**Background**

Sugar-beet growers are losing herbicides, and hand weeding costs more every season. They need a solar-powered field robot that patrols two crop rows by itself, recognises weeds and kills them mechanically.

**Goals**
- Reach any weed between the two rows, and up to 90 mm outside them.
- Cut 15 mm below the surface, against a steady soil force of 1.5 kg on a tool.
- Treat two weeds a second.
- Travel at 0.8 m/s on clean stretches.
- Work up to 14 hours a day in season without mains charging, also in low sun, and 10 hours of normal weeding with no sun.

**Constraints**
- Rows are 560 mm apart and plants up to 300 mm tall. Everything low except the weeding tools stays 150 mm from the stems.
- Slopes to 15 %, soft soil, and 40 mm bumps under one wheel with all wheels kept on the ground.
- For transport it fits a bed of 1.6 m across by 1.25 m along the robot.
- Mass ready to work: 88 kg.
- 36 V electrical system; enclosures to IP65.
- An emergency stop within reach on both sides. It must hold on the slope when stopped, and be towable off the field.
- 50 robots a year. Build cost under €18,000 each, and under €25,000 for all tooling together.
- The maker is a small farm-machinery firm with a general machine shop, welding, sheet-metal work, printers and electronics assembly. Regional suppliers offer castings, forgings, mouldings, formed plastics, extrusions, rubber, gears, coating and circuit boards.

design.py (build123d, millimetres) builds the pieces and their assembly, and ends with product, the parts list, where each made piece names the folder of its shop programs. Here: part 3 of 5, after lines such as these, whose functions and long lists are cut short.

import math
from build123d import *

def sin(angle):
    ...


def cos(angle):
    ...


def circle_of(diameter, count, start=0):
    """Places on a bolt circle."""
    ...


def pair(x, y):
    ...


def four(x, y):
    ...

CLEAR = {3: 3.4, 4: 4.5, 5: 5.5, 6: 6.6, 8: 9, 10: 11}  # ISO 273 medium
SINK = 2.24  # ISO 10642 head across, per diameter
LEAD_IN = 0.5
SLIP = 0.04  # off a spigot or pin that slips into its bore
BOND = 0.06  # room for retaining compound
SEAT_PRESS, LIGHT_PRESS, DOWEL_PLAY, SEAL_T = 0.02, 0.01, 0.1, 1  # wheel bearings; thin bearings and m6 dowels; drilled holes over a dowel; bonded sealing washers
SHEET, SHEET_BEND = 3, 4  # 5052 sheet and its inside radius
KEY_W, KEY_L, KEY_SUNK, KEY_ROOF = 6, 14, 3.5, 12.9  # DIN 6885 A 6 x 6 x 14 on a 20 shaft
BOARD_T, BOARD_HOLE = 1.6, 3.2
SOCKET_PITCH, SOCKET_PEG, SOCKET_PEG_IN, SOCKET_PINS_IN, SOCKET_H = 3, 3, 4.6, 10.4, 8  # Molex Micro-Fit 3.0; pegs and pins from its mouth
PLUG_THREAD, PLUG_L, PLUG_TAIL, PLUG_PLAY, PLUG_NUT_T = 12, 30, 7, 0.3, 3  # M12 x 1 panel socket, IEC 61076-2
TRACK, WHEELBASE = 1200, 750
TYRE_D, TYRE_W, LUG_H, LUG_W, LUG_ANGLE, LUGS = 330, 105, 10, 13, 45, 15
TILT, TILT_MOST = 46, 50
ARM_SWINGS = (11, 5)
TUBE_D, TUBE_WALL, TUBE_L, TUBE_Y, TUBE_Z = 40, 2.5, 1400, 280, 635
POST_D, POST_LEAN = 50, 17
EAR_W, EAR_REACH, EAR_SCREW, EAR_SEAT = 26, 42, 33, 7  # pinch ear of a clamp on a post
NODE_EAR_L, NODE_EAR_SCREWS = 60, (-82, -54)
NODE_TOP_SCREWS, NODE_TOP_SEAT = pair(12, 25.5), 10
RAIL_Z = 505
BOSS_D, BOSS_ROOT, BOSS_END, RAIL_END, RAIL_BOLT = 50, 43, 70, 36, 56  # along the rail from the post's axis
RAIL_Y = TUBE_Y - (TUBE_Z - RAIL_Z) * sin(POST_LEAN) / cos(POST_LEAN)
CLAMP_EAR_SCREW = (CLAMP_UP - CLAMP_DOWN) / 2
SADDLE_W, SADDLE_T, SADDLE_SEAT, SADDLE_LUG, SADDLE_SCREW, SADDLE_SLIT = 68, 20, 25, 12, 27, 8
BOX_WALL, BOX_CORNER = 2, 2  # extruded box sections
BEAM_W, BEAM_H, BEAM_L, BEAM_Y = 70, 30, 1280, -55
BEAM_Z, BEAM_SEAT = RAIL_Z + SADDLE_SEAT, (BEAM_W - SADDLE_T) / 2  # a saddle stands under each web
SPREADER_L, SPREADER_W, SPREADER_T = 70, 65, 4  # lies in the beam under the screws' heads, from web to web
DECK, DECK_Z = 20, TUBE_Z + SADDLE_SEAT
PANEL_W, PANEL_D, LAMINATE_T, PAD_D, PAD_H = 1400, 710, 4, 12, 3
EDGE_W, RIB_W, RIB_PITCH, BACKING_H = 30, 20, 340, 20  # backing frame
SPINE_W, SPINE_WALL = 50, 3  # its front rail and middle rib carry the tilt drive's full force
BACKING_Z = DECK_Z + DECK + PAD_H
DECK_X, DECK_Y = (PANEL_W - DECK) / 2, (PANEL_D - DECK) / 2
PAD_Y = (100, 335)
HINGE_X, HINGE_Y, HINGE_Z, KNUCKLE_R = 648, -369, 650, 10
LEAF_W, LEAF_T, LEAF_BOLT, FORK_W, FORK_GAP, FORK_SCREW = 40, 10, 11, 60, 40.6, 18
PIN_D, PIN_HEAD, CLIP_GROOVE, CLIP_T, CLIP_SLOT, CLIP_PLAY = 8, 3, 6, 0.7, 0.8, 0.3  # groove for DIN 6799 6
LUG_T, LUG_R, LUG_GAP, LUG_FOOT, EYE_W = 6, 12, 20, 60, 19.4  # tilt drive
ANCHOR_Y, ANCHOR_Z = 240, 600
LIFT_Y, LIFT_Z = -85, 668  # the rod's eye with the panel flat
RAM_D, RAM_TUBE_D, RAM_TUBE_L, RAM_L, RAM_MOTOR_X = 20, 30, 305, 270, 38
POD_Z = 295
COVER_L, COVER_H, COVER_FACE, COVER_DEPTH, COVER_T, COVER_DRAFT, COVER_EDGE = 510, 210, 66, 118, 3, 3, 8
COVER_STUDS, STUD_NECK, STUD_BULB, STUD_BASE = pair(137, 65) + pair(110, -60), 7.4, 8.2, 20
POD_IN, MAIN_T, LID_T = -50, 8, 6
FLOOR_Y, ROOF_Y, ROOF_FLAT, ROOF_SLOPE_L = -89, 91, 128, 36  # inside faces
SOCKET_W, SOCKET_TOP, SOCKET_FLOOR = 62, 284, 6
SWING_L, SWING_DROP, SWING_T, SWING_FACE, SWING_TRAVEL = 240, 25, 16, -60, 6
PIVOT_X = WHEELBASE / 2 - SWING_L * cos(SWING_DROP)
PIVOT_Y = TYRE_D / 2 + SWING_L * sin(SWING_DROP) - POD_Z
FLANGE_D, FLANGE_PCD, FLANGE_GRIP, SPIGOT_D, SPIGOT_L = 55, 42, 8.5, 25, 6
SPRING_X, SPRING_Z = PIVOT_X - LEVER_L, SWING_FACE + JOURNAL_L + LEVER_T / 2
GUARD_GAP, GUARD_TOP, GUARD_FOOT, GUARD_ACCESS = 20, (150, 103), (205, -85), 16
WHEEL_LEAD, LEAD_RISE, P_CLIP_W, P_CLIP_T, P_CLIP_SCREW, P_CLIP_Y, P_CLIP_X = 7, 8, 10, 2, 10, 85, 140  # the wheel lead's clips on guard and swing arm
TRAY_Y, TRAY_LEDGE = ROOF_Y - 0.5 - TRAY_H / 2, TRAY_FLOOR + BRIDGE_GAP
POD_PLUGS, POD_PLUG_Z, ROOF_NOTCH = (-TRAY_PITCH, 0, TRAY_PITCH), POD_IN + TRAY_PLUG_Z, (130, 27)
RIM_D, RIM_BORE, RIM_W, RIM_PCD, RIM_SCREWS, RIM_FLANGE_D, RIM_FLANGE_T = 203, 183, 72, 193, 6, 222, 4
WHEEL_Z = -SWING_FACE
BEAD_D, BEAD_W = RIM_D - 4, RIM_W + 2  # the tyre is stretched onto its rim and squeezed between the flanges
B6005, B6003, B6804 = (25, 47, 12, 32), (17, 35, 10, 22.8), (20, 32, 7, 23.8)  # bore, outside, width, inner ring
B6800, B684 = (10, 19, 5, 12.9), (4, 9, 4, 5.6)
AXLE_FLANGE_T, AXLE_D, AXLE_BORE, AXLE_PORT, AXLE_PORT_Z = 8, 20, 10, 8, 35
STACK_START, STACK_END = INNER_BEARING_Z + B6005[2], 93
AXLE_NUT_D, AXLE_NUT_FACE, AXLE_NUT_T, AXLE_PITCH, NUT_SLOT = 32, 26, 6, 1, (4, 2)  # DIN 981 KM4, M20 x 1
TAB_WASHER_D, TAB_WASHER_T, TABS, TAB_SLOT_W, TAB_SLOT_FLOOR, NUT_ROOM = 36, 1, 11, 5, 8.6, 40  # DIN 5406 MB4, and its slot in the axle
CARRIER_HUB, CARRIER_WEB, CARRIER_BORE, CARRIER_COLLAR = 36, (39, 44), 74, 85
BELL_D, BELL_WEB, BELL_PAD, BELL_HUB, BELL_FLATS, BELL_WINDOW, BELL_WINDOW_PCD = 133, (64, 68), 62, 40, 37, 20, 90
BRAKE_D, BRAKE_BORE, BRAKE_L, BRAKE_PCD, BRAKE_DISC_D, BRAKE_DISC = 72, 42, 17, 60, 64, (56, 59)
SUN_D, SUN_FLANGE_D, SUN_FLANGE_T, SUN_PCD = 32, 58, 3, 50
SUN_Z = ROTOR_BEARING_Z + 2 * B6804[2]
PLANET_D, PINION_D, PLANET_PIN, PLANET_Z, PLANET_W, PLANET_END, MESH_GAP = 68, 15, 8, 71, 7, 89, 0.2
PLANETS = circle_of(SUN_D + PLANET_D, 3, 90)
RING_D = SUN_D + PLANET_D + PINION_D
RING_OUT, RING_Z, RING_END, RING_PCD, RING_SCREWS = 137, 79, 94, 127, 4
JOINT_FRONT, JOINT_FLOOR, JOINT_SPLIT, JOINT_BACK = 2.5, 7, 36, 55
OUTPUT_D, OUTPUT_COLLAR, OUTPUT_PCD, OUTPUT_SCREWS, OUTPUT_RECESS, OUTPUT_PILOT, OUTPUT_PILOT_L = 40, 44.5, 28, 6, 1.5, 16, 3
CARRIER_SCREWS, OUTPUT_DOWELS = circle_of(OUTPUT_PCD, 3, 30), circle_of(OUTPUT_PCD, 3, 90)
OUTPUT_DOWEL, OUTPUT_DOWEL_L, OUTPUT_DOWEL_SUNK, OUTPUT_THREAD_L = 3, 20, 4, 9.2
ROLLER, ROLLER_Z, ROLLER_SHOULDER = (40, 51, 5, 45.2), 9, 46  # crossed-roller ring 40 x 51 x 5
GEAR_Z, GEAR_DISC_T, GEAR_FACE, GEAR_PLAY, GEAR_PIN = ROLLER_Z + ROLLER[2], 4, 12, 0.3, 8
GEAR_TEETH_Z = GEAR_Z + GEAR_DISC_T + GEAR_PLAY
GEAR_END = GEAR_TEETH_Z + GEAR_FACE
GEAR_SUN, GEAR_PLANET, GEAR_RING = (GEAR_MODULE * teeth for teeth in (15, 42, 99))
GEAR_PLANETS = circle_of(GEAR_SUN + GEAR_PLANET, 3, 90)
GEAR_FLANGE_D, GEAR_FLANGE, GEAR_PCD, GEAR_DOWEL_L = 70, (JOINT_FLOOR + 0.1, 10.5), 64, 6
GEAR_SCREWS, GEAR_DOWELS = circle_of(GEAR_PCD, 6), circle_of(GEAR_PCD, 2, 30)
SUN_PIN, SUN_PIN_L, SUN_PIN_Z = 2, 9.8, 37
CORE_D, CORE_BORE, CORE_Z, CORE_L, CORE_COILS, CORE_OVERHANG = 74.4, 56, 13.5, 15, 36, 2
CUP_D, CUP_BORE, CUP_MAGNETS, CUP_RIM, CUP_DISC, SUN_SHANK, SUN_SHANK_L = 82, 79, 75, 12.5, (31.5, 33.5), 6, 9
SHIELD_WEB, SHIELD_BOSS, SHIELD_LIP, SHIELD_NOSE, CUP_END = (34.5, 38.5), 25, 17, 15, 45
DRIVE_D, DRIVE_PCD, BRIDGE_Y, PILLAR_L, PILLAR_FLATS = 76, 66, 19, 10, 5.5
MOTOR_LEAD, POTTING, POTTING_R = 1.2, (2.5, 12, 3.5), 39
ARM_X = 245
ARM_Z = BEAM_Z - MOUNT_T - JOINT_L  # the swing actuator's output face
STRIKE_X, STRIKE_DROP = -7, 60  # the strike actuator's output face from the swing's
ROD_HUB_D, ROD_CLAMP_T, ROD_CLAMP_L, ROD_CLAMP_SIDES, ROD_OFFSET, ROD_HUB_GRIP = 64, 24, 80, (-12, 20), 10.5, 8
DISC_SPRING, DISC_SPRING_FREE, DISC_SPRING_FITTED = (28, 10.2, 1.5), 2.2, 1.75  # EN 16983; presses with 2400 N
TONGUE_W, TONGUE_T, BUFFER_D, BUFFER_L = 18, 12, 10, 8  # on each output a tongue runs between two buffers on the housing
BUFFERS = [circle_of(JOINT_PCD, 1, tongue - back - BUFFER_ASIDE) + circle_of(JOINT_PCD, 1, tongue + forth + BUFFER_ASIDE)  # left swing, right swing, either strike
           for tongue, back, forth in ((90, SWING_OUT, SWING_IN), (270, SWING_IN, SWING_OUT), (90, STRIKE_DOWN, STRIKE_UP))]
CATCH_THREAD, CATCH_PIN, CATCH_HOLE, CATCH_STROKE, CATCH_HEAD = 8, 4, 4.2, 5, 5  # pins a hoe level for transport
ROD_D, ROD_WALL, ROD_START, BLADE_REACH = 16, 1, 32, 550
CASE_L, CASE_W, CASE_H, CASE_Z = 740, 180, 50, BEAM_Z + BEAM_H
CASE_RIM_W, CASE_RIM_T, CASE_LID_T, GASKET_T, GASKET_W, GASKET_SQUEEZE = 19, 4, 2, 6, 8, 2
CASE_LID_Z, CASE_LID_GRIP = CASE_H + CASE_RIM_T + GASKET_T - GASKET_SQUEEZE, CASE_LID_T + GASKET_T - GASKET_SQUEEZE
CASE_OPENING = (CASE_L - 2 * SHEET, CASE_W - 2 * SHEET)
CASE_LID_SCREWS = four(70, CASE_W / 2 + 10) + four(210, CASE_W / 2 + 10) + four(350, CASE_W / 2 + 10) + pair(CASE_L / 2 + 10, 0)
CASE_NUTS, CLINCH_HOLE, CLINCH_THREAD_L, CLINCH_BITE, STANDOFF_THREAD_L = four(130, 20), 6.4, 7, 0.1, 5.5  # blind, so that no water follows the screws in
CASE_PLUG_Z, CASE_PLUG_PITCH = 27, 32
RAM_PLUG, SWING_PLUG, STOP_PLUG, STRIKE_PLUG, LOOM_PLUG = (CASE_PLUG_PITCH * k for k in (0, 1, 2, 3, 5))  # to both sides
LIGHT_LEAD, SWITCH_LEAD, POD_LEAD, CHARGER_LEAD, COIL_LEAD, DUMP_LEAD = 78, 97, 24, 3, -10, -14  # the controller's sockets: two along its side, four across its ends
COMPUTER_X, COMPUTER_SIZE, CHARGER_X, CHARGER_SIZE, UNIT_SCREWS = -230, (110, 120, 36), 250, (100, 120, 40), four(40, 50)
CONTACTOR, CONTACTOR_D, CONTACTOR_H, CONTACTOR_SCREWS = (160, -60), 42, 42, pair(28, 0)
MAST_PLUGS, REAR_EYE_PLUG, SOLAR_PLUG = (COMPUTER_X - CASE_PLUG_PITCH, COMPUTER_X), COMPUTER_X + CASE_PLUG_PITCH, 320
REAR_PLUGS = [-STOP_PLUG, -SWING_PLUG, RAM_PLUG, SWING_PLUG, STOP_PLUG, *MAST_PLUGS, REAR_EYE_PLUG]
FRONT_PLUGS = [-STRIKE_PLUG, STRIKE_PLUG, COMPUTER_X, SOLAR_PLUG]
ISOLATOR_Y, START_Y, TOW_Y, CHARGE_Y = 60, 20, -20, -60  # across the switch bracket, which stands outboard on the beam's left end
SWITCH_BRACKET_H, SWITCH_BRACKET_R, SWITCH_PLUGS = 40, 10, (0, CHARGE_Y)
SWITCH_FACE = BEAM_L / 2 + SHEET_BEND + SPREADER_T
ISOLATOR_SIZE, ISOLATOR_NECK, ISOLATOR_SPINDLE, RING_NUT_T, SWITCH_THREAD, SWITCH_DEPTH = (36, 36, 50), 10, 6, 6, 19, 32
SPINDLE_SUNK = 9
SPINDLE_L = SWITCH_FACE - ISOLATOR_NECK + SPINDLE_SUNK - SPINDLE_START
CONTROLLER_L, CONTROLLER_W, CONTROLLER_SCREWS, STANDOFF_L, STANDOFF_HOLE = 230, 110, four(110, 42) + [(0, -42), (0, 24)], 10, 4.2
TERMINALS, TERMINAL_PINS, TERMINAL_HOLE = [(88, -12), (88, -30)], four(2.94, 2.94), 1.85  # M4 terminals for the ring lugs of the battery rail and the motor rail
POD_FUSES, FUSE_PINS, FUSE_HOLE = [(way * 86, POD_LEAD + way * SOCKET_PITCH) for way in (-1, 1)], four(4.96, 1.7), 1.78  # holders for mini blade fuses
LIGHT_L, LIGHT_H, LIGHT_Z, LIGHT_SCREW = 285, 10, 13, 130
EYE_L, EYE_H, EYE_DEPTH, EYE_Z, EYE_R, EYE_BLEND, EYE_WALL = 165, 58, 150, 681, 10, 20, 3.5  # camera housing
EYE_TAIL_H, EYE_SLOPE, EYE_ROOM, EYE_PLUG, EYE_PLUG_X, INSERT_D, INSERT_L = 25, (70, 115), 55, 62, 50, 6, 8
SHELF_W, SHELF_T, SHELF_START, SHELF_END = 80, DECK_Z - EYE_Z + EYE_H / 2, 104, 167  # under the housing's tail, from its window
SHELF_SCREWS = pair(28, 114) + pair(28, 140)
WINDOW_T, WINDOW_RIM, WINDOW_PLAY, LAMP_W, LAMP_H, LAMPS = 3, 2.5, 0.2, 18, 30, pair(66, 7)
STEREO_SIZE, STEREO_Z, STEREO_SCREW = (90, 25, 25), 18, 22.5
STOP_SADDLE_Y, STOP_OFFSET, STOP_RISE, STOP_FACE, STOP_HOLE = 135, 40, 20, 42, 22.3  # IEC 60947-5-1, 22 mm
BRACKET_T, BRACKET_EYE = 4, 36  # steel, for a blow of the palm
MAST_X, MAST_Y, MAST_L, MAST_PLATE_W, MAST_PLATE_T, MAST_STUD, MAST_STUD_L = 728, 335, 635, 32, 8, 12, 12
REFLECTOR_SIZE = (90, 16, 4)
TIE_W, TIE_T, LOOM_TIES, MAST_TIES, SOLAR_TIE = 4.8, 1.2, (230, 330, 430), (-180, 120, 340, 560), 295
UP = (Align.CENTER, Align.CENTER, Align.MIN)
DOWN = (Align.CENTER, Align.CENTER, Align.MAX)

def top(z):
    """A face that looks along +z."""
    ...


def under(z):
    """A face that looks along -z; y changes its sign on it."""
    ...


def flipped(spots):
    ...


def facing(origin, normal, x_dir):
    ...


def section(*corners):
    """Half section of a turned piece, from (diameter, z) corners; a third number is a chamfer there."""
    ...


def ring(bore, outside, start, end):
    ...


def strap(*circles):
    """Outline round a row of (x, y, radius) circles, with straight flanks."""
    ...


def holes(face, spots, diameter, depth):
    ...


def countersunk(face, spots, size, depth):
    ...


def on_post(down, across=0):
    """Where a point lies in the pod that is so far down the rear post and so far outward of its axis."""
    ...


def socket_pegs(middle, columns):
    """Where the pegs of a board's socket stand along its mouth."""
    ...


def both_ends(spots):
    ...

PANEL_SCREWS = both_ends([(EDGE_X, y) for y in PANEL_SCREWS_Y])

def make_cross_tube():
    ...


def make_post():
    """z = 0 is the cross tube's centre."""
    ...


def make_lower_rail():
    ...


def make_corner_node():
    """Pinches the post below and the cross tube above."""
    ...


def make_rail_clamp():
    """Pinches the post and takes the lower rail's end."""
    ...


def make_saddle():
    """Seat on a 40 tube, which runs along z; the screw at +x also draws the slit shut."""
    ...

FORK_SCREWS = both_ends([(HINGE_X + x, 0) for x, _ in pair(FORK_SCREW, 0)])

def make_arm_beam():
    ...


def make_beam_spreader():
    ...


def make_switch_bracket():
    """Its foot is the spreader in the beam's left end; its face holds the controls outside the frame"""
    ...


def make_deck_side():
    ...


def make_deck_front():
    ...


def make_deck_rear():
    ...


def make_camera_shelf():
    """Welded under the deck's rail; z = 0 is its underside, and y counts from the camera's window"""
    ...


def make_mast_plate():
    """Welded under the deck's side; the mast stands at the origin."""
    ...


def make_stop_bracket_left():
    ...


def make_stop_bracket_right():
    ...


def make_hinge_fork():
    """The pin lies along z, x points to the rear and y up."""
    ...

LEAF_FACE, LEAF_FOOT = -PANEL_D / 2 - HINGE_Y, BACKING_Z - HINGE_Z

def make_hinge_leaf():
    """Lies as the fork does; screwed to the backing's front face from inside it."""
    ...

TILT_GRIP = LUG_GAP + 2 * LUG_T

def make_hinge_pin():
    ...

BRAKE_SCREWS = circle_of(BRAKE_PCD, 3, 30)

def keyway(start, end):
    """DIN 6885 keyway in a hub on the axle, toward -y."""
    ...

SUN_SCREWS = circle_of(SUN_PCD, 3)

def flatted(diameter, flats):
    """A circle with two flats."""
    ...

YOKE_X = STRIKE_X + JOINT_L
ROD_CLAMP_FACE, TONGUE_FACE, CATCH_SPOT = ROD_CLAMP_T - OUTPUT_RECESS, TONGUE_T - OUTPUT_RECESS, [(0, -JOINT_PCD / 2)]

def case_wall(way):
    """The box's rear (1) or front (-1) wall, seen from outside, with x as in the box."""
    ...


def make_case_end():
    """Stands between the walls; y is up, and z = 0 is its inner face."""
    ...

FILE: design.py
def make_switch_end():
    """The end that holds the main switch, and the sockets for the switch bracket's leads"""
    with BuildPart() as part:
        add(make_case_end())
        holes(top(SHEET), [(ISOLATOR_Y, CASE_PLUG_Z)], STOP_HOLE, SHEET)
        holes(top(SHEET), [(x, CASE_PLUG_Z) for x in SWITCH_PLUGS], PLUG_THREAD + PLUG_PLAY, SHEET)
    return part.part


def round_opening(by):
    """The box's opening, grown to each side."""
    with BuildSketch() as sketch:
        RectangleRounded(CASE_OPENING[0] + 2 * by, CASE_OPENING[1] + 2 * by, max(1, by / 2))
    return sketch.sketch


def make_case_rim():
    with BuildPart() as part:
        extrude(round_opening(CASE_RIM_W), amount=CASE_RIM_T)
        extrude(round_opening(0), amount=CASE_RIM_T, mode=Mode.SUBTRACT)
        holes(top(CASE_RIM_T), CASE_LID_SCREWS, 4, CASE_RIM_T)
    return part.part


def make_case_lid():
    """Flat; its screws stand outside the gasket, and their shoulders set the squeeze."""
    with BuildPart() as part:
        extrude(round_opening(CASE_RIM_W), amount=CASE_LID_T)
        holes(top(CASE_LID_T), CASE_LID_SCREWS, CLEAR[6], CASE_LID_T)
    return part.part


def make_case_gasket():
    with BuildPart() as part:
        extrude(round_opening(1 + GASKET_W), amount=GASKET_T)
        extrude(round_opening(1), amount=GASKET_T, mode=Mode.SUBTRACT)
    return part.part


def make_controller_board():
    side, end = CONTROLLER_W / 2 - SOCKET_PEG_IN, CONTROLLER_L / 2 - SOCKET_PEG_IN
    rear = [*socket_pegs(RAM_PLUG, 6), LIGHT_LEAD, SWITCH_LEAD, *[x for way in (-1, 1) for x in (*socket_pegs(way * SWING_PLUG, 4), way * STOP_PLUG)]]
    front = [*socket_pegs(-STRIKE_PLUG, 4), LIGHT_LEAD, *socket_pegs(STRIKE_PLUG, 4)]
    ends = both_ends([(end, y) for y in socket_pegs(POD_LEAD, 5)]) + [(end, CHARGER_LEAD), (end, COIL_LEAD), (-end, 0), (-end, DUMP_LEAD)]
    with BuildPart() as part:
        Box(CONTROLLER_L, CONTROLLER_W, BOARD_T, align=UP)
        holes(top(BOARD_T), CONTROLLER_SCREWS, BOARD_HOLE, BOARD_T)
        holes(top(BOARD_T), [(x, side) for x in rear] + [(x, -side) for x in front] + ends, SOCKET_PEG, BOARD_T)
        for spots, pins, diameter in ((TERMINALS, TERMINAL_PINS, TERMINAL_HOLE), (POD_FUSES, FUSE_PINS, FUSE_HOLE)):
            holes(top(BOARD_T), [(x + right, y + up) for x, y in spots for right, up in pins], diameter, BOARD_T)
    return part.part


def eye_outline(inset):
    with BuildSketch() as sketch:
        RectangleRounded(EYE_L - 2 * inset, EYE_H - 2 * inset, EYE_R - inset)
    return sketch.sketch


def make_camera_housing():
    """The window lies at z = 0 and y is up; the tail stays under the panel's front edge as it tilts."""
    floor, roof, tail = -EYE_H / 2, EYE_H / 2, EYE_TAIL_H - EYE_H / 2
    with BuildPart() as room:
        extrude(eye_outline(EYE_WALL), amount=EYE_DEPTH - 50)
        split(bisect_by=facing((0, roof - EYE_WALL, EYE_ROOM), (0, 1, 1), (1, 0, 0)), keep=Keep.BOTTOM)
    with BuildPart() as part:
        extrude(eye_outline(0), amount=EYE_DEPTH)
        with BuildSketch(Plane.YZ) as side:
            Polygon((floor, 0), (roof, 0), (roof, EYE_SLOPE[0]), (tail, EYE_SLOPE[1]), (tail, EYE_DEPTH), (floor, EYE_DEPTH), align=None)
            fillet(side.vertices().filter_by_position(Axis.Y, *EYE_SLOPE), EYE_BLEND)
        extrude(amount=EYE_L, both=True, mode=Mode.INTERSECT)
        add(room.part, mode=Mode.SUBTRACT)
        extrude(eye_outline(WINDOW_RIM), amount=WINDOW_T, mode=Mode.SUBTRACT)
        extrude(top(WINDOW_T) * eye_outline(WINDOW_RIM), amount=EYE_WALL - WINDOW_RIM, taper=45, mode=Mode.SUBTRACT)
        with Locations((0, floor, SHELF_START - 0.5)):
            Box(SHELF_W + 1, 2 * SHELF_T, EYE_DEPTH, align=UP, mode=Mode.SUBTRACT)
        holes(Plane.XZ.offset(-floor - SHELF_T), SHELF_SCREWS, INSERT_D, INSERT_L + 5)
        holes(Plane.XZ.offset(-floor), pair(STEREO_SCREW, STEREO_Z), CLEAR[4], EYE_WALL)
        holes(Plane.XZ.offset(-floor), [(EYE_PLUG_X, EYE_PLUG)], PLUG_THREAD + 0.5, EYE_WALL)
    return part.part


def make_camera_window():
    """Smoked acrylic."""
    with BuildPart() as part:
        extrude(eye_outline(WINDOW_RIM + WINDOW_PLAY), amount=WINDOW_T)
        with BuildSketch():
            with Locations(*LAMPS):
                SlotOverall(LAMP_H + WINDOW_PLAY, LAMP_W + WINDOW_PLAY, rotation=90)
        extrude(amount=WINDOW_T, mode=Mode.SUBTRACT)
    return part.part


# ================================================================ Bought: fasteners, bearings and seals
def hex_socket(z, flats, depth):
    with BuildSketch(top(z)) as sketch:
        RegularPolygon(flats / 2, 6, major_radius=False)
    extrude(sketch.sketch, amount=-depth, mode=Mode.SUBTRACT)


def make_cap_screw(size, length):
    head, flats = {3: (5.5, 2.5), 4: (7, 3), 5: (8.5, 4), 6: (10, 5), 8: (13, 6)}[size]
    with BuildPart() as part:
        revolve(section((0, -length), (size, -length, size / 10), (size, 0), (head, 0), (head, size, size / 10), (0, size)), Axis.Z)
        hex_socket(size, flats, 0.55 * size)
    return part.part


def make_button_screw(size, length):
    head, flats = {3: (5.7, 2), 4: (7.6, 2.5), 5: (9.5, 3), 6: (10.5, 4), 8: (14, 5), 10: (17.5, 6)}[size]
    with BuildPart() as part:
        revolve(section((0, -length), (size, -length, size / 10), (size, 0), (head, 0), (head, 0.1 * size), (0.85 * head, 0.3 * size), (0.5 * head, 0.55 * size), (0, 0.55 * size)), Axis.Z)
        hex_socket(0.55 * size, flats, 0.35 * size)
    return part.part


def make_flat_screw(size, length):
    with BuildPart() as part:
        revolve(section((0, -length), (size, -length, size / 10), (size, -(SINK - 1) * size / 2), (SINK * size, 0), (0, 0)), Axis.Z)
        hex_socket(0, {3: 2, 4: 2.5, 5: 3, 6: 4, 8: 5}[size], 0.4 * size)
    return part.part

def make_shoulder_screw():
    """M4, under a shoulder as long as lid and squeezed gasket."""
    with BuildPart() as part:
        revolve(section((0, -CASE_LID_GRIP - 6), (4, -CASE_LID_GRIP - 6, 0.4), (4, -CASE_LID_GRIP), (6, -CASE_LID_GRIP), (6, 0), (10, 0), (10, 3, 0.5), (0, 3)), Axis.Z)
        hex_socket(3, 3, 2)
    return part.part


def make_tapping_screw():
    with BuildPart() as part:
        revolve(section((0, -13), (4.2, -13, 1), (4.2, 0), (8, 0), (8, 3.1, 1.5), (0, 3.1)), Axis.Z)
    return part.part


def make_lock_nut(size):
    flats, height, collar = {5: (8, 4.7, 6.2), 6: (10, 5.2, 7), 8: (13, 6.8, 9.2)}[size]
    with BuildPart() as part:
        with BuildSketch():
            RegularPolygon(flats / 2, 6, major_radius=False)
        extrude(amount=height)
        Cylinder(0.45 * flats, collar, align=UP)
        holes(top(collar), [(0, 0)], size, collar)
    return part.part


def make_axle_nut():
    width, depth = NUT_SLOT
    with BuildPart() as part:
        revolve(section((AXLE_D, 0), (AXLE_NUT_FACE, 0), (AXLE_NUT_D, 1.7), (AXLE_NUT_D, AXLE_NUT_T, LEAD_IN), (AXLE_D, AXLE_NUT_T)), Axis.Z)
        with PolarLocations(AXLE_NUT_D / 2, 4):
            Box(2 * depth, width, AXLE_NUT_T, align=UP, mode=Mode.SUBTRACT)
    return part.part


def make_tab_washer():
    """Its inner tab lies in the axle's slot, and the outer tab across from it is bent into the nut's."""
    width, root = NUT_SLOT[0] - 0.2, AXLE_NUT_D / 2 - NUT_SLOT[1] + 0.1
    with BuildPart() as part:
        with BuildSketch():
            Circle(AXLE_NUT_FACE / 2)
            with Locations(*[Rot(0, 0, 90 + 360 * k / TABS) for k in range(1, TABS)]):
                Rectangle(TAB_WASHER_D / 2, width, align=(Align.MIN, Align.CENTER))
            Rectangle(width, root, align=(Align.CENTER, Align.MIN))
            Circle(AXLE_D / 2 + 0.05, mode=Mode.SUBTRACT)
            with Locations((0, -TAB_SLOT_FLOOR - 0.2)):
                Rectangle(width, 2, align=(Align.CENTER, Align.MAX))
        extrude(amount=TAB_WASHER_T)
        with Locations((0, root, 0)):
            Box(width, TAB_WASHER_T, TAB_WASHER_D / 2 - root + TAB_WASHER_T, align=(Align.CENTER, Align.MIN, Align.MIN))
    return part.part


def make_disc_spring():
    """As fitted; its rim bears on z = 0."""
    outside, bore, thickness = DISC_SPRING
    with BuildPart() as part:
        revolve(section((bore, DISC_SPRING_FITTED - thickness), (outside - 1, 0), (outside, 0), (outside, thickness), (bore + 1, DISC_SPRING_FITTED), (bore, DISC_SPRING_FITTED)), Axis.Z)
    return part.part


def make_lead_potting():
    """A bead that holds the motor's leads down on the housing's floor; they run along x."""
    with BuildPart() as part:
        Box(*POTTING, align=(Align.MIN, Align.CENTER, Align.MIN))
        Box(POTTING[0], 5.5 * MOTOR_LEAD, 2.25 * MOTOR_LEAD, align=(Align.MIN, Align.CENTER, Align.MIN), mode=Mode.SUBTRACT)
    return part.part


def make_ring(bore, outside, start, end):
    """Plain sleeves: bushes, buffers, inserts and magnets."""
    with BuildPart() as part:
        revolve(ring(bore, outside, start, end), Axis.Z)
    return part.part


def make_race(seat_d, other_d, width):
    """A bearing's ring, with broken edges on its seat."""
    with BuildPart() as part:
        revolve(section((seat_d, 0, 0.3), (other_d, 0), (other_d, width), (seat_d, width, 0.3)), Axis.Z)
    return part.part


def make_inner_ring(bearing):
    return make_race(bearing[0], bearing[3], bearing[2])


def make_outer_ring(bearing):
    return make_race(bearing[1], bearing[3] + 0.4, bearing[2])


def make_blind_nut():
    """Self-clinching M5, with a closed end; its body stands on z = 0, and its shank bites into the hole."""
    shank, body, end = CLINCH_HOLE + CLINCH_BITE, CLINCH_HOLE + 2.4, CLINCH_THREAD_L + 2
    with BuildPart() as part:
        revolve(section((5, -0.9), (shank, -0.9), (shank, 0), (body, 0), (body, end, 1), (0, end), (0, CLINCH_THREAD_L), (5, CLINCH_THREAD_L)), Axis.Z)
    return part.part


def make_standoff():
    """Self-clinching and blind; z = 0 is the sheet's far face."""
    floor, shank = STANDOFF_L - STANDOFF_THREAD_L, STANDOFF_HOLE + CLINCH_BITE
    with BuildPart() as part:
        revolve(section((0, 0), (shank, 0), (shank, SHEET), (STANDOFF_HOLE, SHEET), (STANDOFF_HOLE, STANDOFF_L), (3, STANDOFF_L), (3, floor), (0, floor)), Axis.Z)
    return part.part


PILLAR_STUD = SHIELD_WEB[1] - SHIELD_WEB[0]


def make_pillar():
    """Hexagon pillar with an M3 stud below z = 0 and an M3 hole above."""
    with BuildPart() as part:
        with BuildSketch():
            RegularPolygon(PILLAR_FLATS / 2, 6, major_radius=False)
        extrude(amount=PILLAR_L)
        Cylinder(1.5, PILLAR_STUD, align=DOWN)
        holes(top(PILLAR_L), [(0, 0)], 3, STANDOFF_THREAD_L)
    return part.part


def make_dowel(diameter, length):
    with BuildPart() as part:
        revolve(section((0, 0), (diameter, 0, diameter / 10), (diameter, length, diameter / 10), (0, length)), Axis.Z)
    return part.part


def make_sealing_washer(size):
    return make_ring(size + 0.3, size + 4, 0, SEAL_T)


def make_clip(groove, outside, thickness, mouth):
    """Open retaining ring, with its mouth toward +x."""
    with BuildPart() as part:
        revolve(ring(groove, outside, 0, thickness), Axis.Z)
        with Locations((outside / 2, 0, 0)):
            Box(outside, mouth, thickness, align=UP, mode=Mode.SUBTRACT)
    return part.part


def make_o_ring(bore, cord):
    with BuildPart() as part:
        Torus((bore + cord) / 2, cord / 2)
    return part.part


def make_shaft_seal(seal):
    """A dust lip in front and the sealing lip behind; its rubber jacket is 0.2 over the bore."""
    shaft, outside, width = seal[0], seal[1] + 0.2, seal[2]
    with BuildPart() as part:
        revolve(section((shaft - 0.1, 0), (outside, 0, 0.3), (outside, width), (outside - 2, width), (outside - 2, 1.2), (shaft + 3, 1.2), (shaft + 2, width - 1), (shaft - 0.3, width - 1.4), (shaft + 1.2, 1)), Axis.Z)
    return part.part


def make_key():
    """Lies on z = 0, along y."""
    with BuildPart() as part:
        with BuildSketch():
            SlotOverall(KEY_L - 0.1, KEY_W - 0.02, rotation=90)
        extrude(amount=KEY_W)
    return part.part


def make_tube_plug():
    """Its ribs are drawn as one"""
    ribs = TUBE_D - 2 * TUBE_WALL + 1
    with BuildPart() as part:
        revolve(section((0, 3), (TUBE_D, 3, 1.5), (TUBE_D, 0), (ribs, 0), (ribs, -14, 1), (ribs - 6, -14), (ribs - 6, 0), (0, 0)), Axis.Z)
    return part.part


def make_rest_pad():
    with BuildPart() as part:
        revolve(section((0, 0), (PAD_D, 0), (PAD_D - 2, -PAD_H), (0, -PAD_H)), Axis.Z)
    return part.part


# ================================================================ Bought: tyres, motors and gear sets; gears are drawn to their pitch circles
def tyre_form(crown):
    """Half section of the tyre up to this radius, about its middle plane."""
    bead, flange, wide = BEAD_W / 2, RIM_FLANGE_D / 2 + 1, TYRE_W / 2 - (TYRE_D / 2 - crown) / 4
    with BuildSketch(Plane.XZ) as sketch:
        with BuildLine():
            Polyline((flange, bead), (BEAD_D / 2, bead), (BEAD_D / 2, -bead), (flange, -bead))
            for way in (-1, 1):
                Spline((flange, way * bead), (flange + 20, way * wide), (crown - 14, way * (wide - 6)), (crown, 0), tangents=((0.3, way), (0, -way)))
        make_face()
    return sketch.sketch


def make_tyre():
    """Foam-filled, with chevron lugs that overlap at the crown; drawn solid"""
    with BuildPart() as envelope:
        revolve(Rot(0, 0, 90) * tyre_form(TYRE_D / 2), Axis.Z)
    lugs = []
    for way in (-1, 1):
        with BuildPart() as lug:
            with BuildSketch(Plane.YZ.offset(TYRE_D / 2 - 34)):
                with Locations((20, way * 24)):
                    Rectangle(84, LUG_W, rotation=way * LUG_ANGLE)
            extrude(amount=40)
            add(envelope.part, mode=Mode.INTERSECT)
        lugs += [Rot(0, 0, 360 / LUGS * (k + (way + 1) / 4)) * lug.part for k in range(LUGS)]
    with BuildPart() as part:
        revolve(tyre_form(TYRE_D / 2 - LUG_H), Axis.Z)
        add(lugs)
    return part.part


def make_stator(bore, outside, start, length, coils, overhang):
    """Laminated core with its coils standing out at both ends."""
    depth = (outside - bore) / 2
    with BuildPart() as part:
        revolve(ring(bore, outside, start, start + length), Axis.Z)
        with Locations((0, 0, start + length / 2)), PolarLocations(bore / 2 + 0.52 * depth, coils):
            Box(0.6 * depth, 0.9 * math.pi * bore / coils, length + 2 * overhang)
    return part.part


def make_brake_body():
    """Coil, springs, armature and end plate round the disc; its maker sets the air gap."""
    with BuildPart() as part:
        revolve(ring(BRAKE_BORE, BRAKE_D, CARRIER_WEB[1], CARRIER_WEB[1] + BRAKE_L), Axis.Z)
        revolve(ring(BRAKE_BORE, BRAKE_DISC_D + 2, *BRAKE_DISC), Axis.Z, mode=Mode.SUBTRACT)
        holes(under(CARRIER_WEB[1]), flipped(BRAKE_SCREWS), 3, 8)
    return part.part


def make_brake_disc():
    """Floats along the flats of the rotor's hub."""
    with BuildPart() as part:
        revolve(ring(0, BRAKE_DISC_D, BRAKE_DISC[0] + 0.1, BRAKE_DISC[1] - 0.1), Axis.Z)
        extrude(top(BRAKE_DISC[0]) * flatted(BELL_HUB + 0.1, BELL_FLATS + 0.1), amount=BRAKE_L, mode=Mode.SUBTRACT)
    return part.part


def make_hub_sun():
    bore, face, teeth = B6804[3] + 0.6, SUN_Z + SUN_FLANGE_T, SUN_D - MESH_GAP
    with BuildPart() as part:
        revolve(section((bore, SUN_Z + 0.5), (bore + 4, SUN_Z + 0.5), (bore + 4, SUN_Z), (SUN_FLANGE_D, SUN_Z), (SUN_FLANGE_D, face), (teeth, face), (teeth, RING_Z - 0.5), (bore, RING_Z - 0.5)), Axis.Z)
        countersunk(top(face), SUN_SCREWS, 3, SUN_FLANGE_T)
    return part.part


def make_hub_carrier():
    """Keyed on the axle, with three headed pins."""
    nose, hub, end = B6804[3] - 0.2, SUN_D + 2, STACK_END - 1
    with BuildPart() as part:
        revolve(section((AXLE_D, SUN_Z), (nose, SUN_Z), (nose, RING_Z), (hub, RING_Z), (hub, PLANET_END), (RING_D - 4, PLANET_END), (RING_D - 4, end), (AXLE_NUT_D, end), (AXLE_NUT_D, STACK_END), (AXLE_D, STACK_END)), Axis.Z)
        keyway(SUN_Z, STACK_END)
        with Locations((0, 0, PLANET_Z - 1.1)), Locations(*PLANETS):
            Cylinder(PLANET_PIN / 2, PLANET_END - PLANET_Z + 2, align=UP)
            Cylinder(PLANET_PIN / 2 + 2, 1, align=UP)
    return part.part


def make_hub_planet():
    """Stepped: its wheel meshes with the sun, its pinion with the ring."""
    bore, wheel, pinion, step = PLANET_PIN + 0.05, PLANET_D - MESH_GAP, PINION_D - MESH_GAP, PLANET_Z + PLANET_W
    with BuildPart() as part:
        revolve(section((bore, PLANET_Z), (wheel, PLANET_Z), (wheel, step), (pinion, step), (pinion, PLANET_END - 0.1), (bore, PLANET_END - 0.1)), Axis.Z)
    return part.part


def make_hub_ring():
    with BuildPart() as part:
        revolve(ring(RING_D + MESH_GAP, RING_OUT, RING_Z, RING_END), Axis.Z)
        holes(top(RING_END), circle_of(RING_PCD, RING_SCREWS, 45), 5, RING_END - RING_Z)
    return part.part


def make_joint_sun():
    """Its nose runs in the carrier's pilot bearing."""
    nose, teeth, shank, collar, end = B684[0] - LIGHT_PRESS, GEAR_SUN - MESH_GAP, SUN_SHANK - SLIP / 2, CUP_DISC[0], CUP_DISC[0] + SUN_SHANK_L - 1
    with BuildPart() as part:
        revolve(section((0, GEAR_Z + GEAR_PLAY), (nose, GEAR_Z + GEAR_PLAY, 0.3), (nose, GEAR_TEETH_Z), (teeth, GEAR_TEETH_Z), (teeth, collar - 0.8), (SUN_SHANK + 3, collar - 0.8), (SUN_SHANK + 3, collar),
                        (shank, collar), (shank, end, 0.3), (0, end)), Axis.Z)
        holes(Plane.YZ.offset(shank), [(0, SUN_PIN_Z)], SUN_PIN, 2 * shank)
    return part.part


def make_joint_carrier():
    """With three headed pins."""
    pilot, face = OUTPUT_PILOT - SLIP, GEAR_Z + GEAR_DISC_T
    with BuildPart() as part:
        revolve(section((0, GEAR_Z - 2.5), (pilot, GEAR_Z - 2.5, 0.3), (pilot, GEAR_Z), (OUTPUT_COLLAR, GEAR_Z), (OUTPUT_COLLAR, face), (0, face)), Axis.Z)
        holes(top(face), [(0, 0)], B684[1] + SLIP / 2, B684[2])
        holes(top(face), [(0, 0)], B684[1] - 1.5, B684[2] + 1)
        holes(top(face), CARRIER_SCREWS, 4, GEAR_DISC_T)
        with Locations((0, 0, face)), Locations(*GEAR_PLANETS):
            Cylinder(GEAR_PIN / 2, GEAR_FACE + 1, align=UP)
        with Locations((0, 0, GEAR_END + 0.1)), Locations(*GEAR_PLANETS):
            Cylinder(GEAR_PIN / 2 + 2, 0.6, align=UP)
        holes(under(GEAR_Z), flipped(OUTPUT_DOWELS), OUTPUT_DOWEL + SLIP, OUTPUT_DOWEL_SUNK - 0.5)
    return part.part


def make_joint_planet():
    """Runs on needle rollers, which are left out"""
    return make_ring(GEAR_PIN + 0.05, GEAR_PLANET - MESH_GAP, GEAR_TEETH_Z, GEAR_END)


def make_joint_ring():
    """Steel body of the reducer: seats the crossed-roller ring, carries the stator, and is screwed and dowelled to the housing."""
    (front, back), bore, core = GEAR_FLANGE, GEAR_RING + MESH_GAP, CORE_BORE - BOND
    with BuildPart() as part:
        revolve(section((ROLLER[1], front, 0.3), (GEAR_FLANGE_D, front), (GEAR_FLANGE_D, back), (CORE_BORE + 2, back), (CORE_BORE + 2, CORE_Z), (core, CORE_Z), (core, GEAR_END, LEAD_IN), (bore, GEAR_END),
                        (bore, GEAR_TEETH_Z - 1), (ROLLER_SHOULDER, GEAR_TEETH_Z - 1), (ROLLER_SHOULDER, GEAR_Z), (ROLLER[1], GEAR_Z)), Axis.Z)
        holes(top(back), GEAR_SCREWS, 3, back - front)
        holes(top(back), GEAR_DOWELS, OUTPUT_DOWEL, back - front)
    return part.part


def make_catch_body():
    """Indexing plunger; its thread points to -z."""
    with BuildPart() as part:
        with BuildSketch():
            RegularPolygon(CATCH_THREAD / 2 + 1, 6, major_radius=False)
        extrude(amount=CATCH_HEAD)
        Cylinder(CATCH_THREAD / 2, TONGUE_T, align=DOWN)
        holes(top(CATCH_HEAD), [(0, 0)], CATCH_PIN + 0.05, CATCH_HEAD + TONGUE_T)
        holes(top(0), [(0, 0)], CATCH_PIN + 2, CATCH_STROKE + 2)
    return part.part


def make_catch_pin():
    """Drawn pulled back, where a quarter turn of its knob leaves it."""
    knob, collar = CATCH_HEAD + CATCH_STROKE, CATCH_PIN + 1.8
    with BuildPart() as part:
        revolve(section((0, -TONGUE_T), (CATCH_PIN, -TONGUE_T, LEAD_IN), (CATCH_PIN, -2), (collar, -2), (collar, 0), (CATCH_PIN, 0), (CATCH_PIN, knob), (10, knob), (10, knob + 5), (16, knob + 8), (16, knob + 12, 1), (0, knob + 12)), Axis.Z)
    return part.part


def make_ram_case():
    """The linear actuator's gearbox, motor and tube; its eye is at the origin, and it pushes along z."""
    with BuildPart() as part:
        Cylinder(KNUCKLE_R, EYE_W, rotation=(0, 90, 0))
        Box(EYE_W, 2 * KNUCKLE_R, 24, align=UP)
        with BuildSketch(top(24)):
            with Locations((RAM_MOTOR_X / 2, 0)):
                SlotCenterToCenter(RAM_MOTOR_X, 40)
        extrude(amount=30)
        with Locations((0, 0, 24)):
            Cylinder(RAM_TUBE_D / 2, RAM_TUBE_L - 24, align=UP)
        with Locations((RAM_MOTOR_X, 0, 24)):
            Cylinder(19, 110, align=UP)
        holes(top(RAM_TUBE_L), [(0, 0)], RAM_D + 0.2, RAM_TUBE_L - 54)
        holes(Plane.YZ.offset(EYE_W / 2), [(0, 0)], PIN_D + 0.1, EYE_W)
    return part.part


def make_ram_rod():
    with BuildPart() as part:
        Cylinder(KNUCKLE_R, EYE_W, rotation=(0, 90, 0))
        Cylinder(EYE_W / 2 - 1, 20, align=DOWN)
        with Locations((0, 0, -20)):
            Cylinder(RAM_D / 2, RAM_L - 20, align=DOWN)
        holes(Plane.YZ.offset(EYE_W / 2), [(0, 0)], PIN_D + 0.1, EYE_W)
    return part.part


# ================================================================ Bought: electrics
def make_unit(size, screws=(), thread=4, depth=8):
    """A cased unit that stands on z = 0, with tapped holes in its base."""
    with BuildPart() as part:
        with BuildSketch():
            RectangleRounded(size[0], size[1], min(size[:2]) / 12)
        extrude(amount=size[2])
        if screws:
            holes(under(0), screws, thread, depth)
    return part.part


def make_laminate():
    with BuildPart() as part:
        with BuildSketch():
            RectangleRounded(PANEL_W, PANEL_D, 6)
        extrude(amount=LAMINATE_T)
        holes(top(LAMINATE_T), PANEL_SCREWS, CLEAR[4], LAMINATE_T)
    return part.part


def make_computer():
    length, width, height = COMPUTER_SIZE
    with BuildPart() as part:
        add(make_unit(COMPUTER_SIZE, UNIT_SCREWS))
        with Locations((0, 0, height)), GridLocations(10, 0, 9, 1):
            Box(6, width, 8, align=DOWN, mode=Mode.SUBTRACT)
    return part.part


def make_contactor():
    with BuildPart() as part:
        with BuildSketch():
            SlotCenterToCenter(2 * CONTACTOR_SCREWS[1][0], 16)
        extrude(amount=7)
        Cylinder(CONTACTOR_D / 2, CONTACTOR_H, align=UP)
        holes(top(7), CONTACTOR_SCREWS, 4, 7)
    return part.part


def make_plug(thread, length):
    """A keyed plug in its panel socket; the socket's thread points to -z."""
    body = thread + 3
    with BuildPart() as part:
        revolve(section((0, -PLUG_TAIL), (thread, -PLUG_TAIL), (thread, 0), (body + 1, 0), (body + 1, 3), (thread, 3), (thread, 5), (body, 5), (body, 0.6 * length), (thread - 2, length), (0, length)), Axis.Z)
    return part.part


def make_plug_nut(thread):
    with BuildPart() as part:
        with BuildSketch():
            RegularPolygon(thread / 2 + 1.5, 6, major_radius=False)
            Circle(thread / 2, mode=Mode.SUBTRACT)
        extrude(amount=PLUG_NUT_T)
    return part.part


def make_capped_socket():
    with BuildPart() as part:
        revolve(section((0, -PLUG_TAIL), (PLUG_THREAD, -PLUG_TAIL), (PLUG_THREAD, 0), (16, 0), (16, 3), (PLUG_THREAD, 3), (PLUG_THREAD, 5), (15, 5), (15, 15, 1), (0, 15)), Axis.Z)
    return part.part


def make_isolator():
    """Its body lies behind the wall, whose inner face is z = 0."""
    with BuildPart() as part:
        Box(*ISOLATOR_SIZE, align=DOWN)
        Cylinder(11, ISOLATOR_NECK, align=UP)
        with Locations((0, 0, ISOLATOR_NECK)):
            Box(ISOLATOR_SPINDLE + 0.1, ISOLATOR_SPINDLE + 0.1, SPINDLE_SUNK, align=DOWN, mode=Mode.SUBTRACT)
    return part.part


def make_isolator_shaft():
    with BuildPart() as part:
        Box(ISOLATOR_SPINDLE, ISOLATOR_SPINDLE, SPINDLE_L, align=UP)
    return part.part


def make_isolator_handle():
    """Its bezel bears on z = 0, and the shaft plugs into its bush."""
    with BuildPart() as part:
        Cylinder(17, 4, align=UP)
        with BuildSketch():
            SlotOverall(34, 10)
        extrude(amount=18)
        Cylinder(11, ISOLATOR_NECK, align=DOWN)
        with Locations((0, 0, -ISOLATOR_NECK)):
            Box(ISOLATOR_SPINDLE + 0.1, ISOLATOR_SPINDLE + 0.1, SPINDLE_SUNK, align=UP, mode=Mode.SUBTRACT)
    return part.part


def make_panel_switch(keyed):
    """A push button or key switch, whose bezel bears on z = 0."""
    with BuildPart() as part:
        revolve(section((0, -SWITCH_DEPTH), (SWITCH_THREAD - 2, -SWITCH_DEPTH), (SWITCH_THREAD - 2, -12), (SWITCH_THREAD, -12), (SWITCH_THREAD, 0), (SWITCH_THREAD + 3, 0), (SWITCH_THREAD + 3, 2, 1), (0, 2)), Axis.Z)
        if keyed:
            Box(1.5, 8, 8, mode=Mode.SUBTRACT)
        else:
            Cylinder(7, 4, align=UP)
    return part.part


def make_p_clip():
    """Its lead runs along x, and its foot points to +y."""
    radius = WHEEL_LEAD / 2
    with BuildPart() as part:
        with BuildSketch(Plane.YZ):
            Rectangle(P_CLIP_SCREW + 5, P_CLIP_T, align=(Align.MIN, Align.MIN))
            Rectangle(2 * P_CLIP_T, LEAD_RISE, align=(Align.CENTER, Align.MIN))
            with Locations((0, LEAD_RISE)):
                Circle(radius + P_CLIP_T)
                Circle(radius + 0.1, mode=Mode.SUBTRACT)
        extrude(amount=P_CLIP_W / 2, both=True)
        holes(top(P_CLIP_T), [(0, P_CLIP_SCREW)], CLEAR[3], P_CLIP_T)
    return part.part


def make_cover_stud():
    """Its base is bonded to the cover at z = 0; its neck is loose in the grommet, and only its bulb has to be pulled through."""
    with BuildPart() as part:
        revolve(section((0, 0), (STUD_BASE, 0), (STUD_BASE, -1.2), (STUD_NECK, -1.2), (STUD_NECK, -8.4), (STUD_BULB, -9.2), (STUD_NECK - 2, -13), (0, -13)), Axis.Z)
    return part.part


def make_grommet(bore, hole, web):
    """Pushed through a web that stands on z = 0, until its barb springs out."""
    waist, flange = hole + 0.4, hole + 3
    with BuildPart() as part:
        revolve(section((bore, -2.5), (hole - 0.5, -2.5), (waist + 0.6, 0), (waist, 0), (waist, web), (flange, web), (flange, web + 1.5), (bore, web + 1.5, 0.5)), Axis.Z)
    return part.part


def make_axle_seal():
    """Seals the wheel lead in the axle's bore, and grips it."""
    outside, flange = AXLE_BORE + 0.5, AXLE_BORE + 4
    with BuildPart() as part:
        revolve(section((WHEEL_LEAD, -1.5), (flange, -1.5), (flange, 0), (outside, 0), (outside, SPIGOT_L, 1), (WHEEL_LEAD, SPIGOT_L)), Axis.Z)
    return part.part


def make_cable_tie(*circles):
    """Drawn tight round some (x, y, radius) circles, which go round in order; its lock is left off"""
    def bundle(grow):
        with BuildSketch() as sketch:
            add(strap(*[(x, y, radius + grow) for x, y, radius in (*circles, circles[0])]))
            if len(circles) > 2:
                Polygon(*[circle[:2] for circle in circles], align=None)
        return sketch.sketch

    outside, inside = bundle(TIE_T), bundle(0)
    with BuildPart() as part:
        extrude(outside, amount=TIE_W / 2, both=True)
        extrude(inside, amount=TIE_W / 2, both=True, mode=Mode.SUBTRACT)
    return part.part


def make_vent(thread, tail):
    with BuildPart() as part:
        revolve(section((0, -tail), (thread, -tail), (thread, 0), (thread + 5, 0), (thread + 5, thread / 2, 1), (0, thread / 2)), Axis.Z)
    return part.part


def make_lamp():
    """An upright oval lens, with its body behind the window."""
    with BuildPart() as part:
        for grow, start, end in ((0, -0.5, WINDOW_T), (3, WINDOW_T, 16)):
            with BuildSketch(top(start)):
                SlotOverall(LAMP_H + grow, LAMP_W + grow, rotation=90)
            extrude(amount=end - start)
    return part.part


def make_stop_button():
    """Latching mushroom with its sealed contact block behind the bracket, whose face is z = 0."""
    with BuildPart() as part:
        revolve(section((0, -42), (20, -42), (20, -12), (22, -12), (22, 0), (30, 0), (30, 3), (20, 3), (20, 8), (38, 9), (38, 14), (26, 18), (0, 19)), Axis.Z)
    return part.part


def make_mast():
    """The radio's whip, with the satellite antenna's helix in its tip, clear above the panel."""
    with BuildPart() as part:
        revolve(section((0, -MAST_STUD_L), (MAST_STUD, -MAST_STUD_L), (MAST_STUD, 0), (24, 0), (24, 30), (14, 45), (12, MAST_L, 2), (0, MAST_L)), Axis.Z)
    return part.part


def make_standard(name):
    """A screw or nut by its name, such as "ISO4762 M6x20"."""
    norm, size = name.split(" M")
    maker = {"ISO4762": make_cap_screw, "ISO7380": make_button_screw, "ISO10642": make_flat_screw, "ISO7040": make_lock_nut}[norm]
    return maker(*map(int, size.split("x")))


# ================================================================ Where things stand
ENDS = (-1, 1)
HERE = [Location()]
SIDES = [Rot(0, 0, 0), Rot(0, 0, 180)]


def on(frames, face=Plane.XY, spots=((0, 0),)):
    """Places on a face, in each of some frames; z points out of the face."""
    return [frame * face.location * Pos(x, y) for frame in frames for x, y in spots]


def upright(origin):
    """z along a frame's y."""
    return facing(origin, (0, 1, 0), (1, 0, 0))


def across(x, y, z):
    """z along a frame's x, and y along its z."""
    return facing((x, y, z), (1, 0, 0), (0, 1, 0))


PODS = on(SIDES, across(TRACK / 2, 0, POD_Z))
POSTS = [side * facing((TRACK / 2, end * TUBE_Y, TUBE_Z), (0, end * sin(POST_LEAN), cos(POST_LEAN)), (end, 0, 0)).location for side in SIDES for end in ENDS]
SOCKETS = [pod * Pos(end * on_post(SOCKET_TOP)[0], on_post(SOCKET_TOP)[1]) * Rot(0, 0, -end * POST_LEAN) for pod in PODS for end in ENDS]
SWINGS = [pod * Pos(end * PIVOT_X, PIVOT_Y, SWING_FACE) * Rot(0, 0, 90 - end * (90 + SWING_DROP)) for pod in PODS for end in ENDS]
LEVERS = [pod * Pos(end * PIVOT_X, PIVOT_Y, SPRING_Z) * Rot(0, 90 + 90 * end, 0) for pod in PODS for end in ENDS]
SPRINGS = on(PODS, upright((0, FLOOR_Y - SHEET, SPRING_Z)), pair(SPRING_X, 0))
GUARD_CLIPS = [pod * facing((end * POD_PLUGS[-1], P_CLIP_Y, POD_IN - MAIN_T - GUARD_GAP - SHEET), (0, 0, -1), (0, -end, 0)).location for pod in PODS for end in ENDS]
ARM_CLIPS = on(SWINGS, under(-SWING_T), [(P_CLIP_X, 0)])
HUBS = [swing * Pos(SWING_L, 0) for swing in SWINGS]
TYRES = [hub * Pos(0, 0, WHEEL_Z) * Rot(90 - 90 * end, 0, 0) for hub, end in zip(HUBS, 2 * ENDS)]
MAIN_BUSHES = [swing * face.location for swing in SWINGS for face in (top(POD_IN - MAIN_T - SWING_FACE), under(POD_IN - SWING_FACE))]
TRAYS = [pod * Pos(0, TRAY_Y, POD_IN) for pod in PODS]
COVERS = on(PODS, top(COVER_FACE))
ROOFS = on(PODS, upright((0, ROOF_Y + SHEET, 0)))
DECK_SADDLES = [across(x, y, TUBE_Z).location for x, y in four(DECK_X, TUBE_Y)]
BEAM_SADDLES, STOP_SADDLES = ([facing((way * TRACK / 2, y, RAIL_Z), (0, -1, 0), (1, 0, 0)).location for way in (1, -1) for y in rows] for rows in ((BEAM_Y - BEAM_SEAT, BEAM_Y + BEAM_SEAT), (STOP_SADDLE_Y,)))
STOP_BRACKETS = [Pos(way * TRACK / 2, STOP_SADDLE_Y, BEAM_Z) * side for way, side in zip((1, -1), SIDES)]
STOP_BUTTONS = [bracket * across(STOP_FACE, hand * STOP_OFFSET, STOP_RISE).location for bracket, hand in zip(STOP_BRACKETS, (1, -1))]
BEAM, CASE = [Pos(0, BEAM_Y, BEAM_Z)], [Pos(0, BEAM_Y, CASE_Z)]
EYES = on(SIDES, facing((0, -PANEL_D / 2 - EYE_DEPTH, EYE_Z), (0, 1, 0), (-1, 0, 0)))
EYE_FLOORS = on(EYES, Plane.XZ.offset(EYE_H / 2))
FORKS = [across(end * HINGE_X, HINGE_Y, HINGE_Z).location for end in ENDS]
PANEL = [Pos(0, HINGE_Y, HINGE_Z) * Rot(TILT, 0, 0) * Pos(0, -HINGE_Y, -HINGE_Z)]
LEAVES = [PANEL[0] * fork for fork in FORKS]
BACKING = on(PANEL, top(BACKING_Z))
ANCHOR, LIFT = Vector(0, ANCHOR_Y, ANCHOR_Z), (PANEL[0] * Pos(0, LIFT_Y, LIFT_Z)).position
RAM_WAY = (LIFT - ANCHOR).normalized()
RAM = [facing(ANCHOR, RAM_WAY, (1, 0, 0)).location]
TILT_PINS = [across(TILT_GRIP / 2, eye.Y, eye.Z).location for eye in (ANCHOR, LIFT)]
ARM_FEET = [Pos(way * ARM_X, BEAM_Y, ARM_Z) for way in (1, -1)]
YOKES = [foot * Rot(0, 0, swing) for foot, swing in zip(ARM_FEET, ARM_SWINGS)]
YOKE_SIDES = on(YOKES, across(YOKE_X, 0, -STRIKE_DROP))
STRIKES = [place * Rot(0, 0, 90) for place in on(YOKES, across(STRIKE_X, 0, -STRIKE_DROP))]
JOINTS = [foot * Rot(0, 0, 90 * way) for foot, way in zip(ARM_FEET, (1, -1))] + STRIKES
OUTPUTS = YOKES + STRIKES
CLAMPS = on(STRIKES, under(0))
RODS, BLADES = (on(CLAMPS, facing((0, y, ROD_OFFSET), (0, 1, 0), (0, 0, 1))) for y in (ROD_START, BLADE_REACH))
BUFFER_PLACES = [place for joint, spots in zip(JOINTS, BUFFERS + BUFFERS[-1:]) for place in on([joint], under(JOINT_FRONT), flipped(spots))]
CATCHES = on(CLAMPS, top(TONGUE_FACE), CATCH_SPOT)


def wall_places(way, spots):
    return on(CASE, case_wall(way), [(x, -way * z) for x, z in spots])


LIGHTS = wall_places(1, [(0, LIGHT_Z)]) + wall_places(-1, [(0, LIGHT_Z)])
CASE_PLUGS = wall_places(1, [(x, CASE_PLUG_Z) for x in REAR_PLUGS]) + wall_places(-1, [(x, CASE_PLUG_Z) for x in FRONT_PLUGS])
LOOM_PLUGS, VENT = wall_places(1, pair(LOOM_PLUG, CASE_PLUG_Z)), wall_places(1, [(-SOLAR_PLUG, CASE_PLUG_Z)])

CASE_ENDS = on([CASE[0] * side for side in SIDES], across(CASE_OPENING[0] / 2, 0, 0))
CASE_PLUGS += on(CASE_ENDS[:1], top(SHEET), [(y, CASE_PLUG_Z) for y in SWITCH_PLUGS])
ISOLATOR = on(CASE_ENDS[:1], top(SHEET), [(ISOLATOR_Y, CASE_PLUG_Z)])
HANDLE, START, TOW, CHARGE = (on(CASE, across(SWITCH_FACE, y, CASE_PLUG_Z)) for y in (ISOLATOR_Y, START_Y, TOW_Y, CHARGE_Y))
RAIL_CORNERS = [(x, y, BOX_CORNER) for x, y in circle_of((DECK - 2 * BOX_CORNER) / cos(45), 4, 225)]
PLACES, STANDARD = {}, {}


def copies(name, piece, places):
    """A piece at each of its places, which are kept under its name for the order of assembly."""
    PLACES[name] = places
    return [place * piece for place in places]


def standard(name, norm, places):
    STANDARD[name] = norm
    return copies(name, make_standard(norm), places)


if __name__ == "__main__":
    assembly = Compound(children=[
        *copies("Cross tube", make_cross_tube(), [across(0, end * TUBE_Y, TUBE_Z).location for end in ENDS]),  # Cross tube
        *copies("Tube plug", make_tube_plug(), on(SIDES, across(TUBE_L / 2, 0, TUBE_Z), pair(TUBE_Y, 0))),  # Tube plug
        *copies("Post", make_post(), POSTS),  # Post
        *copies("Corner node", make_corner_node(), POSTS),  # Corner node
        *standard("Node ear screw", "ISO4762 M6x20", on(POSTS, Plane.YZ.offset(EAR_SEAT), [(-EAR_SCREW, z) for z in NODE_EAR_SCREWS])),  # Node ear screw
        *standard("Node top screw", "ISO4762 M6x25", on(POSTS, Plane.XZ.offset(NODE_TOP_SEAT), NODE_TOP_SCREWS)),  # Node top screw
        *copies("Rail clamp", make_rail_clamp(), (rail_clamps := on(POSTS, top((RAIL_Z - TUBE_Z) / cos(POST_LEAN))))),  # Rail clamp
        *standard("Clamp ear screw", "ISO4762 M6x20", on(rail_clamps, Plane.YZ.offset(EAR_SEAT), [(EAR_SCREW, CLAMP_EAR_SCREW)])),  # Clamp ear screw
        *copies("Lower rail", make_lower_rail(), on(SIDES, upright((TRACK / 2, 0, RAIL_Z)))),  # Lower rail
        *standard("Rail bolt", "ISO7380 M6x60", on(PODS, top(BOSS_D / 2), pair(RAIL_Y - RAIL_BOLT, RAIL_Z - POD_Z))),  # Rail bolt
        *standard("Rail nut", "ISO7040 M6", on(PODS, under(-BOSS_D / 2), pair(RAIL_Y - RAIL_BOLT, POD_Z - RAIL_Z))),  # Rail nut
        *copies("Deck saddle", (saddle := make_saddle()), DECK_SADDLES),  # Deck saddle
        *copies("Beam saddle", saddle, BEAM_SADDLES),  # Beam saddle
        *copies("Stop saddle", saddle, STOP_SADDLES),  # Stop saddle
        *standard("Deck screw", "ISO4762 M6x35", on(DECK_SADDLES, upright((0, SADDLE_SEAT + BOX_WALL, 0)), pair(SADDLE_SCREW, 0))),  # Deck screw
        *standard("Beam screw", "ISO4762 M6x40", on(BEAM_SADDLES, upright((0, SADDLE_SEAT + BOX_WALL + SPREADER_T, 0)), pair(SADDLE_SCREW, 0))),  # Beam screw
        *standard("Bracket screw", "ISO4762 M6x35", on(STOP_BRACKETS, top(BRACKET_T), pair(SADDLE_SCREW, 0))),  # Bracket screw
        *copies("Arm beam", make_arm_beam(), BEAM),  # Arm beam
        *copies("Beam spreader", make_beam_spreader(), on(BEAM, top(BOX_WALL), [(-TRACK / 2, 0)])),  # Beam spreader
        *copies("Switch bracket", make_switch_bracket(), on(BEAM, top(BOX_WALL), [(TRACK / 2, 0)])),  # Switch bracket
        *copies("Deck side", make_deck_side(), [side * Pos(DECK_X, 0, DECK_Z) * Rot(0, 0, 90) for side in SIDES]),  # Deck side
        *copies("Deck front", make_deck_front(), [Pos(0, -DECK_Y, DECK_Z)]),  # Deck front
        *copies("Deck rear", make_deck_rear(), [Pos(0, DECK_Y, DECK_Z)]),  # Deck rear
        *copies("Camera shelf", make_camera_shelf(), EYE_FLOORS),  # Camera shelf
        *copies("Mast plate", make_mast_plate(), [Pos(MAST_X, MAST_Y, DECK_Z - MAST_PLATE_T)]),  # Mast plate
        *copies("Mast", make_mast(), (mast := [Pos(MAST_X, MAST_Y, DECK_Z)])),  # Mast
        *copies("Mast nut", (plug_nut := make_plug_nut(PLUG_THREAD)), on(mast, under(-MAST_PLATE_T))),  # Mast nut
        *copies("Rest pad", make_rest_pad(), on(HERE, under(DECK_Z + DECK), both_ends([(DECK_X, -y) for y in PAD_Y]))),  # Rest pad
        *copies("Reflector", make_unit(REFLECTOR_SIZE), on(SIDES, across(PANEL_W / 2, 0, DECK_Z + DECK / 2))),  # Reflector
        *copies("Left stop bracket", make_stop_bracket_left(), STOP_BRACKETS[:1]),  # Left stop bracket
        *copies("Right stop bracket", make_stop_bracket_right(), STOP_BRACKETS[1:]),  # Right stop bracket
        *copies("Stop button", make_stop_button(), STOP_BUTTONS),  # Stop button
        *copies("Button nut", (ring_nut := make_ring(22, 29, 0, RING_NUT_T)), on(STOP_BUTTONS, under(-BRACKET_T))),  # Button nut

        *copies("Hinge fork", make_hinge_fork(), FORKS),  # Hinge fork
        *standard("Fork screw", "ISO4762 M6x20", on([Pos(0, -DECK_Y, DECK_Z)], top(BOX_WALL), FORK_SCREWS)),  # Fork screw
        *copies("Hinge pin", make_hinge_pin(), (hinge_pins := on(FORKS, top(FORK_W / 2)))),  # Hinge pin
        *copies("Hinge clip", (clip := make_clip(CLIP_GROOVE, 12, CLIP_T, 5.2)), on(hinge_pins, under(-FORK_W - CLIP_PLAY))),  # Hinge clip
        *copies("Hinge leaf", make_hinge_leaf(), LEAVES),  # Hinge leaf
        *standard("Leaf bolt", "ISO4762 M5x12", on(LEAVES, facing((LEAF_FACE + SPINE_WALL, LEAF_FOOT + BACKING_H / 2, 0), (1, 0, 0), (0, 0, 1)), pair(LEAF_BOLT, 0))),  # Leaf bolt
